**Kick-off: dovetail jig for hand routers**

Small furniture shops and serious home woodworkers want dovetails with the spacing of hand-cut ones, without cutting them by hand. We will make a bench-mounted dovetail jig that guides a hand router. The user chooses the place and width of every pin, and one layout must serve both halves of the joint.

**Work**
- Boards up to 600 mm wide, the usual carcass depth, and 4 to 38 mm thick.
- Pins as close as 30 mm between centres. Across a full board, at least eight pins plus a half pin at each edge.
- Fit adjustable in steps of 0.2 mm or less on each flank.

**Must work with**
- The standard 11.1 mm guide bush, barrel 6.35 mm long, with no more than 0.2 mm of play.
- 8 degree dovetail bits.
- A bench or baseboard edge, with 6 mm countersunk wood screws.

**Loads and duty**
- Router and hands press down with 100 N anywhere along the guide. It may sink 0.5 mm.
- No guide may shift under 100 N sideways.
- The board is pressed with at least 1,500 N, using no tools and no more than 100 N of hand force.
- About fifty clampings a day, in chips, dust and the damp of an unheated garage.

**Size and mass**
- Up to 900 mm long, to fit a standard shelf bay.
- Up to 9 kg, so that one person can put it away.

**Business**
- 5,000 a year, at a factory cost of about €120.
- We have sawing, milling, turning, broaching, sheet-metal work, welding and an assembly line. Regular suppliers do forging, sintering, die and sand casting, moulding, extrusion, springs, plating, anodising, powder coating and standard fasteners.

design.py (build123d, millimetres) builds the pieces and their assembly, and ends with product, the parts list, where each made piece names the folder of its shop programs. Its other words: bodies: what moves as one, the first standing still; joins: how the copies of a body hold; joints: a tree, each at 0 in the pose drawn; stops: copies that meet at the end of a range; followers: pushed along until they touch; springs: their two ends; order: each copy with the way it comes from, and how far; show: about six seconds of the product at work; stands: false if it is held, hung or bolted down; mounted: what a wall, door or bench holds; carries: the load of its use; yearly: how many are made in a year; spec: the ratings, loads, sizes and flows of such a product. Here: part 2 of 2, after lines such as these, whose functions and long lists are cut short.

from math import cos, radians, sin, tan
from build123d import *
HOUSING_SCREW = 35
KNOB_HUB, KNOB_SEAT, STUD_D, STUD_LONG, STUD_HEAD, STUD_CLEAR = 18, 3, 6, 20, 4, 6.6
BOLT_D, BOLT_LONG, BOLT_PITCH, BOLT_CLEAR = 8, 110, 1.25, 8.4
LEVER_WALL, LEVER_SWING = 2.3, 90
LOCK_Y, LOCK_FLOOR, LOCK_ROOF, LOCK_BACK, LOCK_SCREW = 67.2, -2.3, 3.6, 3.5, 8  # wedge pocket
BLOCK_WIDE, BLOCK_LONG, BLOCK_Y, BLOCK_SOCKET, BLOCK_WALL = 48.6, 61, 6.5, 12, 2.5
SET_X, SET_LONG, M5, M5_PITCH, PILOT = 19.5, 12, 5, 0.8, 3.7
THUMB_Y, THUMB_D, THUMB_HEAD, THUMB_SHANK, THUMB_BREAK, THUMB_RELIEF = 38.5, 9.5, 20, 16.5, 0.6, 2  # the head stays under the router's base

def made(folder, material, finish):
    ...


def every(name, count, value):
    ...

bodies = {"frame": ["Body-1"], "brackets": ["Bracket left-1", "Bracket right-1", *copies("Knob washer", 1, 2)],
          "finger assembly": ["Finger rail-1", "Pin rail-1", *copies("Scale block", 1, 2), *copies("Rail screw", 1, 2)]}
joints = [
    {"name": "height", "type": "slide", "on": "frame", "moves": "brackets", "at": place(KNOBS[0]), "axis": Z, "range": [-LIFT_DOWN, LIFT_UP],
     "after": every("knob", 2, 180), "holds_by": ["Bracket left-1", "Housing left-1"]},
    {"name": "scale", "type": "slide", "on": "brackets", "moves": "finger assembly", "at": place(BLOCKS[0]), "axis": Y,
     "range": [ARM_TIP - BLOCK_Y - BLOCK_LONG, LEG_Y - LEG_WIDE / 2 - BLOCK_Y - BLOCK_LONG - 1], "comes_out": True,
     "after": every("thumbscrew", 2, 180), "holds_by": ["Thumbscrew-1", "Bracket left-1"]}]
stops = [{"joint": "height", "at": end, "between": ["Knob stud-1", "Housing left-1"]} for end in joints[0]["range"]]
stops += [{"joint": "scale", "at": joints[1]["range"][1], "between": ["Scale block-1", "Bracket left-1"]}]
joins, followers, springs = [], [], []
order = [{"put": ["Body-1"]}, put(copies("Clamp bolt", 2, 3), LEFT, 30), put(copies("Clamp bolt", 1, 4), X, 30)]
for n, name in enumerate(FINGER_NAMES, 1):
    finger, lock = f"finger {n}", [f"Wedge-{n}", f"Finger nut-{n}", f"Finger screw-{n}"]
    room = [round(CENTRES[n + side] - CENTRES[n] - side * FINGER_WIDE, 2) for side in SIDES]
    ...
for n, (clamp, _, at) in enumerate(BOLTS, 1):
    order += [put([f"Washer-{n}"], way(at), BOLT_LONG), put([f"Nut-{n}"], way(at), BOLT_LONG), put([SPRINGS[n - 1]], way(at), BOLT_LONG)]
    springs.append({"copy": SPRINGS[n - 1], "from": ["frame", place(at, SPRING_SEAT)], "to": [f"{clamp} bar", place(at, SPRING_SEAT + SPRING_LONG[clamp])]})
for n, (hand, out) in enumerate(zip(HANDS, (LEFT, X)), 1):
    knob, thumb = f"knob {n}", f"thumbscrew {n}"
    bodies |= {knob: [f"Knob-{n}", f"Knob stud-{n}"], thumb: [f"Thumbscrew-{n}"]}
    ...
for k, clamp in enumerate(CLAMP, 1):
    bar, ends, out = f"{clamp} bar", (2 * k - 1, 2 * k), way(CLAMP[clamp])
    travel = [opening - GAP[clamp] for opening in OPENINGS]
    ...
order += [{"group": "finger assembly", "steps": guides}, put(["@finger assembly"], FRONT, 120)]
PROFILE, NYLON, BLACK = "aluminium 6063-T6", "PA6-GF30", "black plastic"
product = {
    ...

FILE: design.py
    "pieces": {
        "Body": made("body", PROFILE, "aluminium"),
        "Housing left": made("housing_left", "aluminium A380", "aluminium"),
        "Housing right": made("housing_right", "aluminium A380", "aluminium"),
        "Bracket left": made("bracket_left", "zinc", "zinc"),
        "Bracket right": made("bracket_right", "zinc", "zinc"),
        "Knob": made("knob", NYLON, BLACK),
        "Front spring": made("front_spring", "spring steel", "zinc steel"),
        "Rear spring": made("rear_spring", "spring steel", "zinc steel"),
        "Clamp bar": made("clamp_bar", PROFILE, "aluminium"),
        "End plug": made("end_plug", NYLON, BLACK),
        "Step washer": made("step_washer", "acetal (POM)", BLACK),
        "Pivot nut": made("pivot_nut", "free-cutting steel 11SMnPb30", "zinc steel"),
        "Lever left": made("lever_left", NYLON, BLACK),
        "Lever right": made("lever_right", NYLON, BLACK),
        "Finger rail": made("finger_rail", PROFILE, "aluminium"),
        "Pin rail": made("pin_rail", PROFILE, "aluminium"),
        "Finger left": made("finger_left", "zinc", "zinc"),
        "Finger right": made("finger_right", "zinc", "zinc"),
        "Wedge": made("wedge", "zinc", "zinc"),
        "Finger nut": made("finger_nut", "sintered steel", "blackened steel"),
        "Scale block": made("scale_block", "zinc", "zinc") | {"threads": [
            {"male": False, "d": M5, "pitch": M5_PITCH, "from": [-BLOCK_WIDE / 2, THUMB_Y, 0], "to": [BLOCK_WIDE / 2, THUMB_Y, 0]}]},
        "Thumbscrew": made("thumbscrew", "brass C360", "brass") | {"threads": [
            {"male": True, "d": M5, "pitch": M5_PITCH, "from": [0, 0, -THUMB_RELIEF], "to": [0, 0, -THUMB_SHANK]}]},
        "Housing screw": {"bought": f"ISO10642 M4x{HOUSING_SCREW}", "finish": "zinc steel"},
        "Finger screw": {"bought": f"ISO10642 M4x{LOCK_SCREW}", "finish": "zinc steel"},
        "Rail screw": {"bought": f"ISO4026 M5x{SET_LONG}", "finish": "blackened steel"},
        "Knob stud": {"bought": f"ISO4017 M6x{STUD_LONG}"},
        "Knob washer": {"bought": "plastic washer M6, 6.4 x 18 x 1.6, wide, nylon", "material": "pa66", "finish": BLACK, "grams": 0.4},
        "Clamp bolt": {"bought": f"ISO4017 M8x{BOLT_LONG}"},
        "Washer": {"bought": "ISO7089 M8"},
        "Nut": {"bought": "ISO4032 M8"},
    },
    "bodies": bodies, "joins": joins, "joints": joints, "stops": stops, "followers": followers, "springs": springs, "order": order,
    "show": [
        {"move": every("lever", 4, LEVER_SWING), "seconds": 0.7},
        {"move": every("pivot", 4, -4 * 360), "seconds": 1.3, "steady": True},
        {"move": every("lever", 4, 0) | every("knob", 2, 180), "seconds": 0.7},
        {"move": {"height": 8}, "seconds": 0.6},
        {"move": {"finger 9": 40, "finger 10": -40, "finger 14": -26, "finger 20": -40}, "seconds": 1},
        {"move": {"height": 0} | every("thumbscrew", 2, 180), "seconds": 0.6},
        {"move": {"scale": 15}, "seconds": 0.7},
        {"move": every("knob", 2, 0) | every("thumbscrew", 2, 0), "seconds": 0.5}],
    "carries": [{"on": ["Finger left-5", "Finger right-5"], "newtons": 100}],  # router and hands
    "spec": {"size": [810, 370, 288], "grams": 7900,
             "loads": [{"joint": "lever 1", "newtons": 150}, {"joint": "lever 3", "newtons": 150}],
             "work": [{"drive": "lever 1", "by": "hand", "out": "front bar", "travel": 3.5, "newtons": 1000}]},
    "stands": False, "mounted": ["Housing left-1", "Housing right-1"],  # screwed down at a bench's edge
}
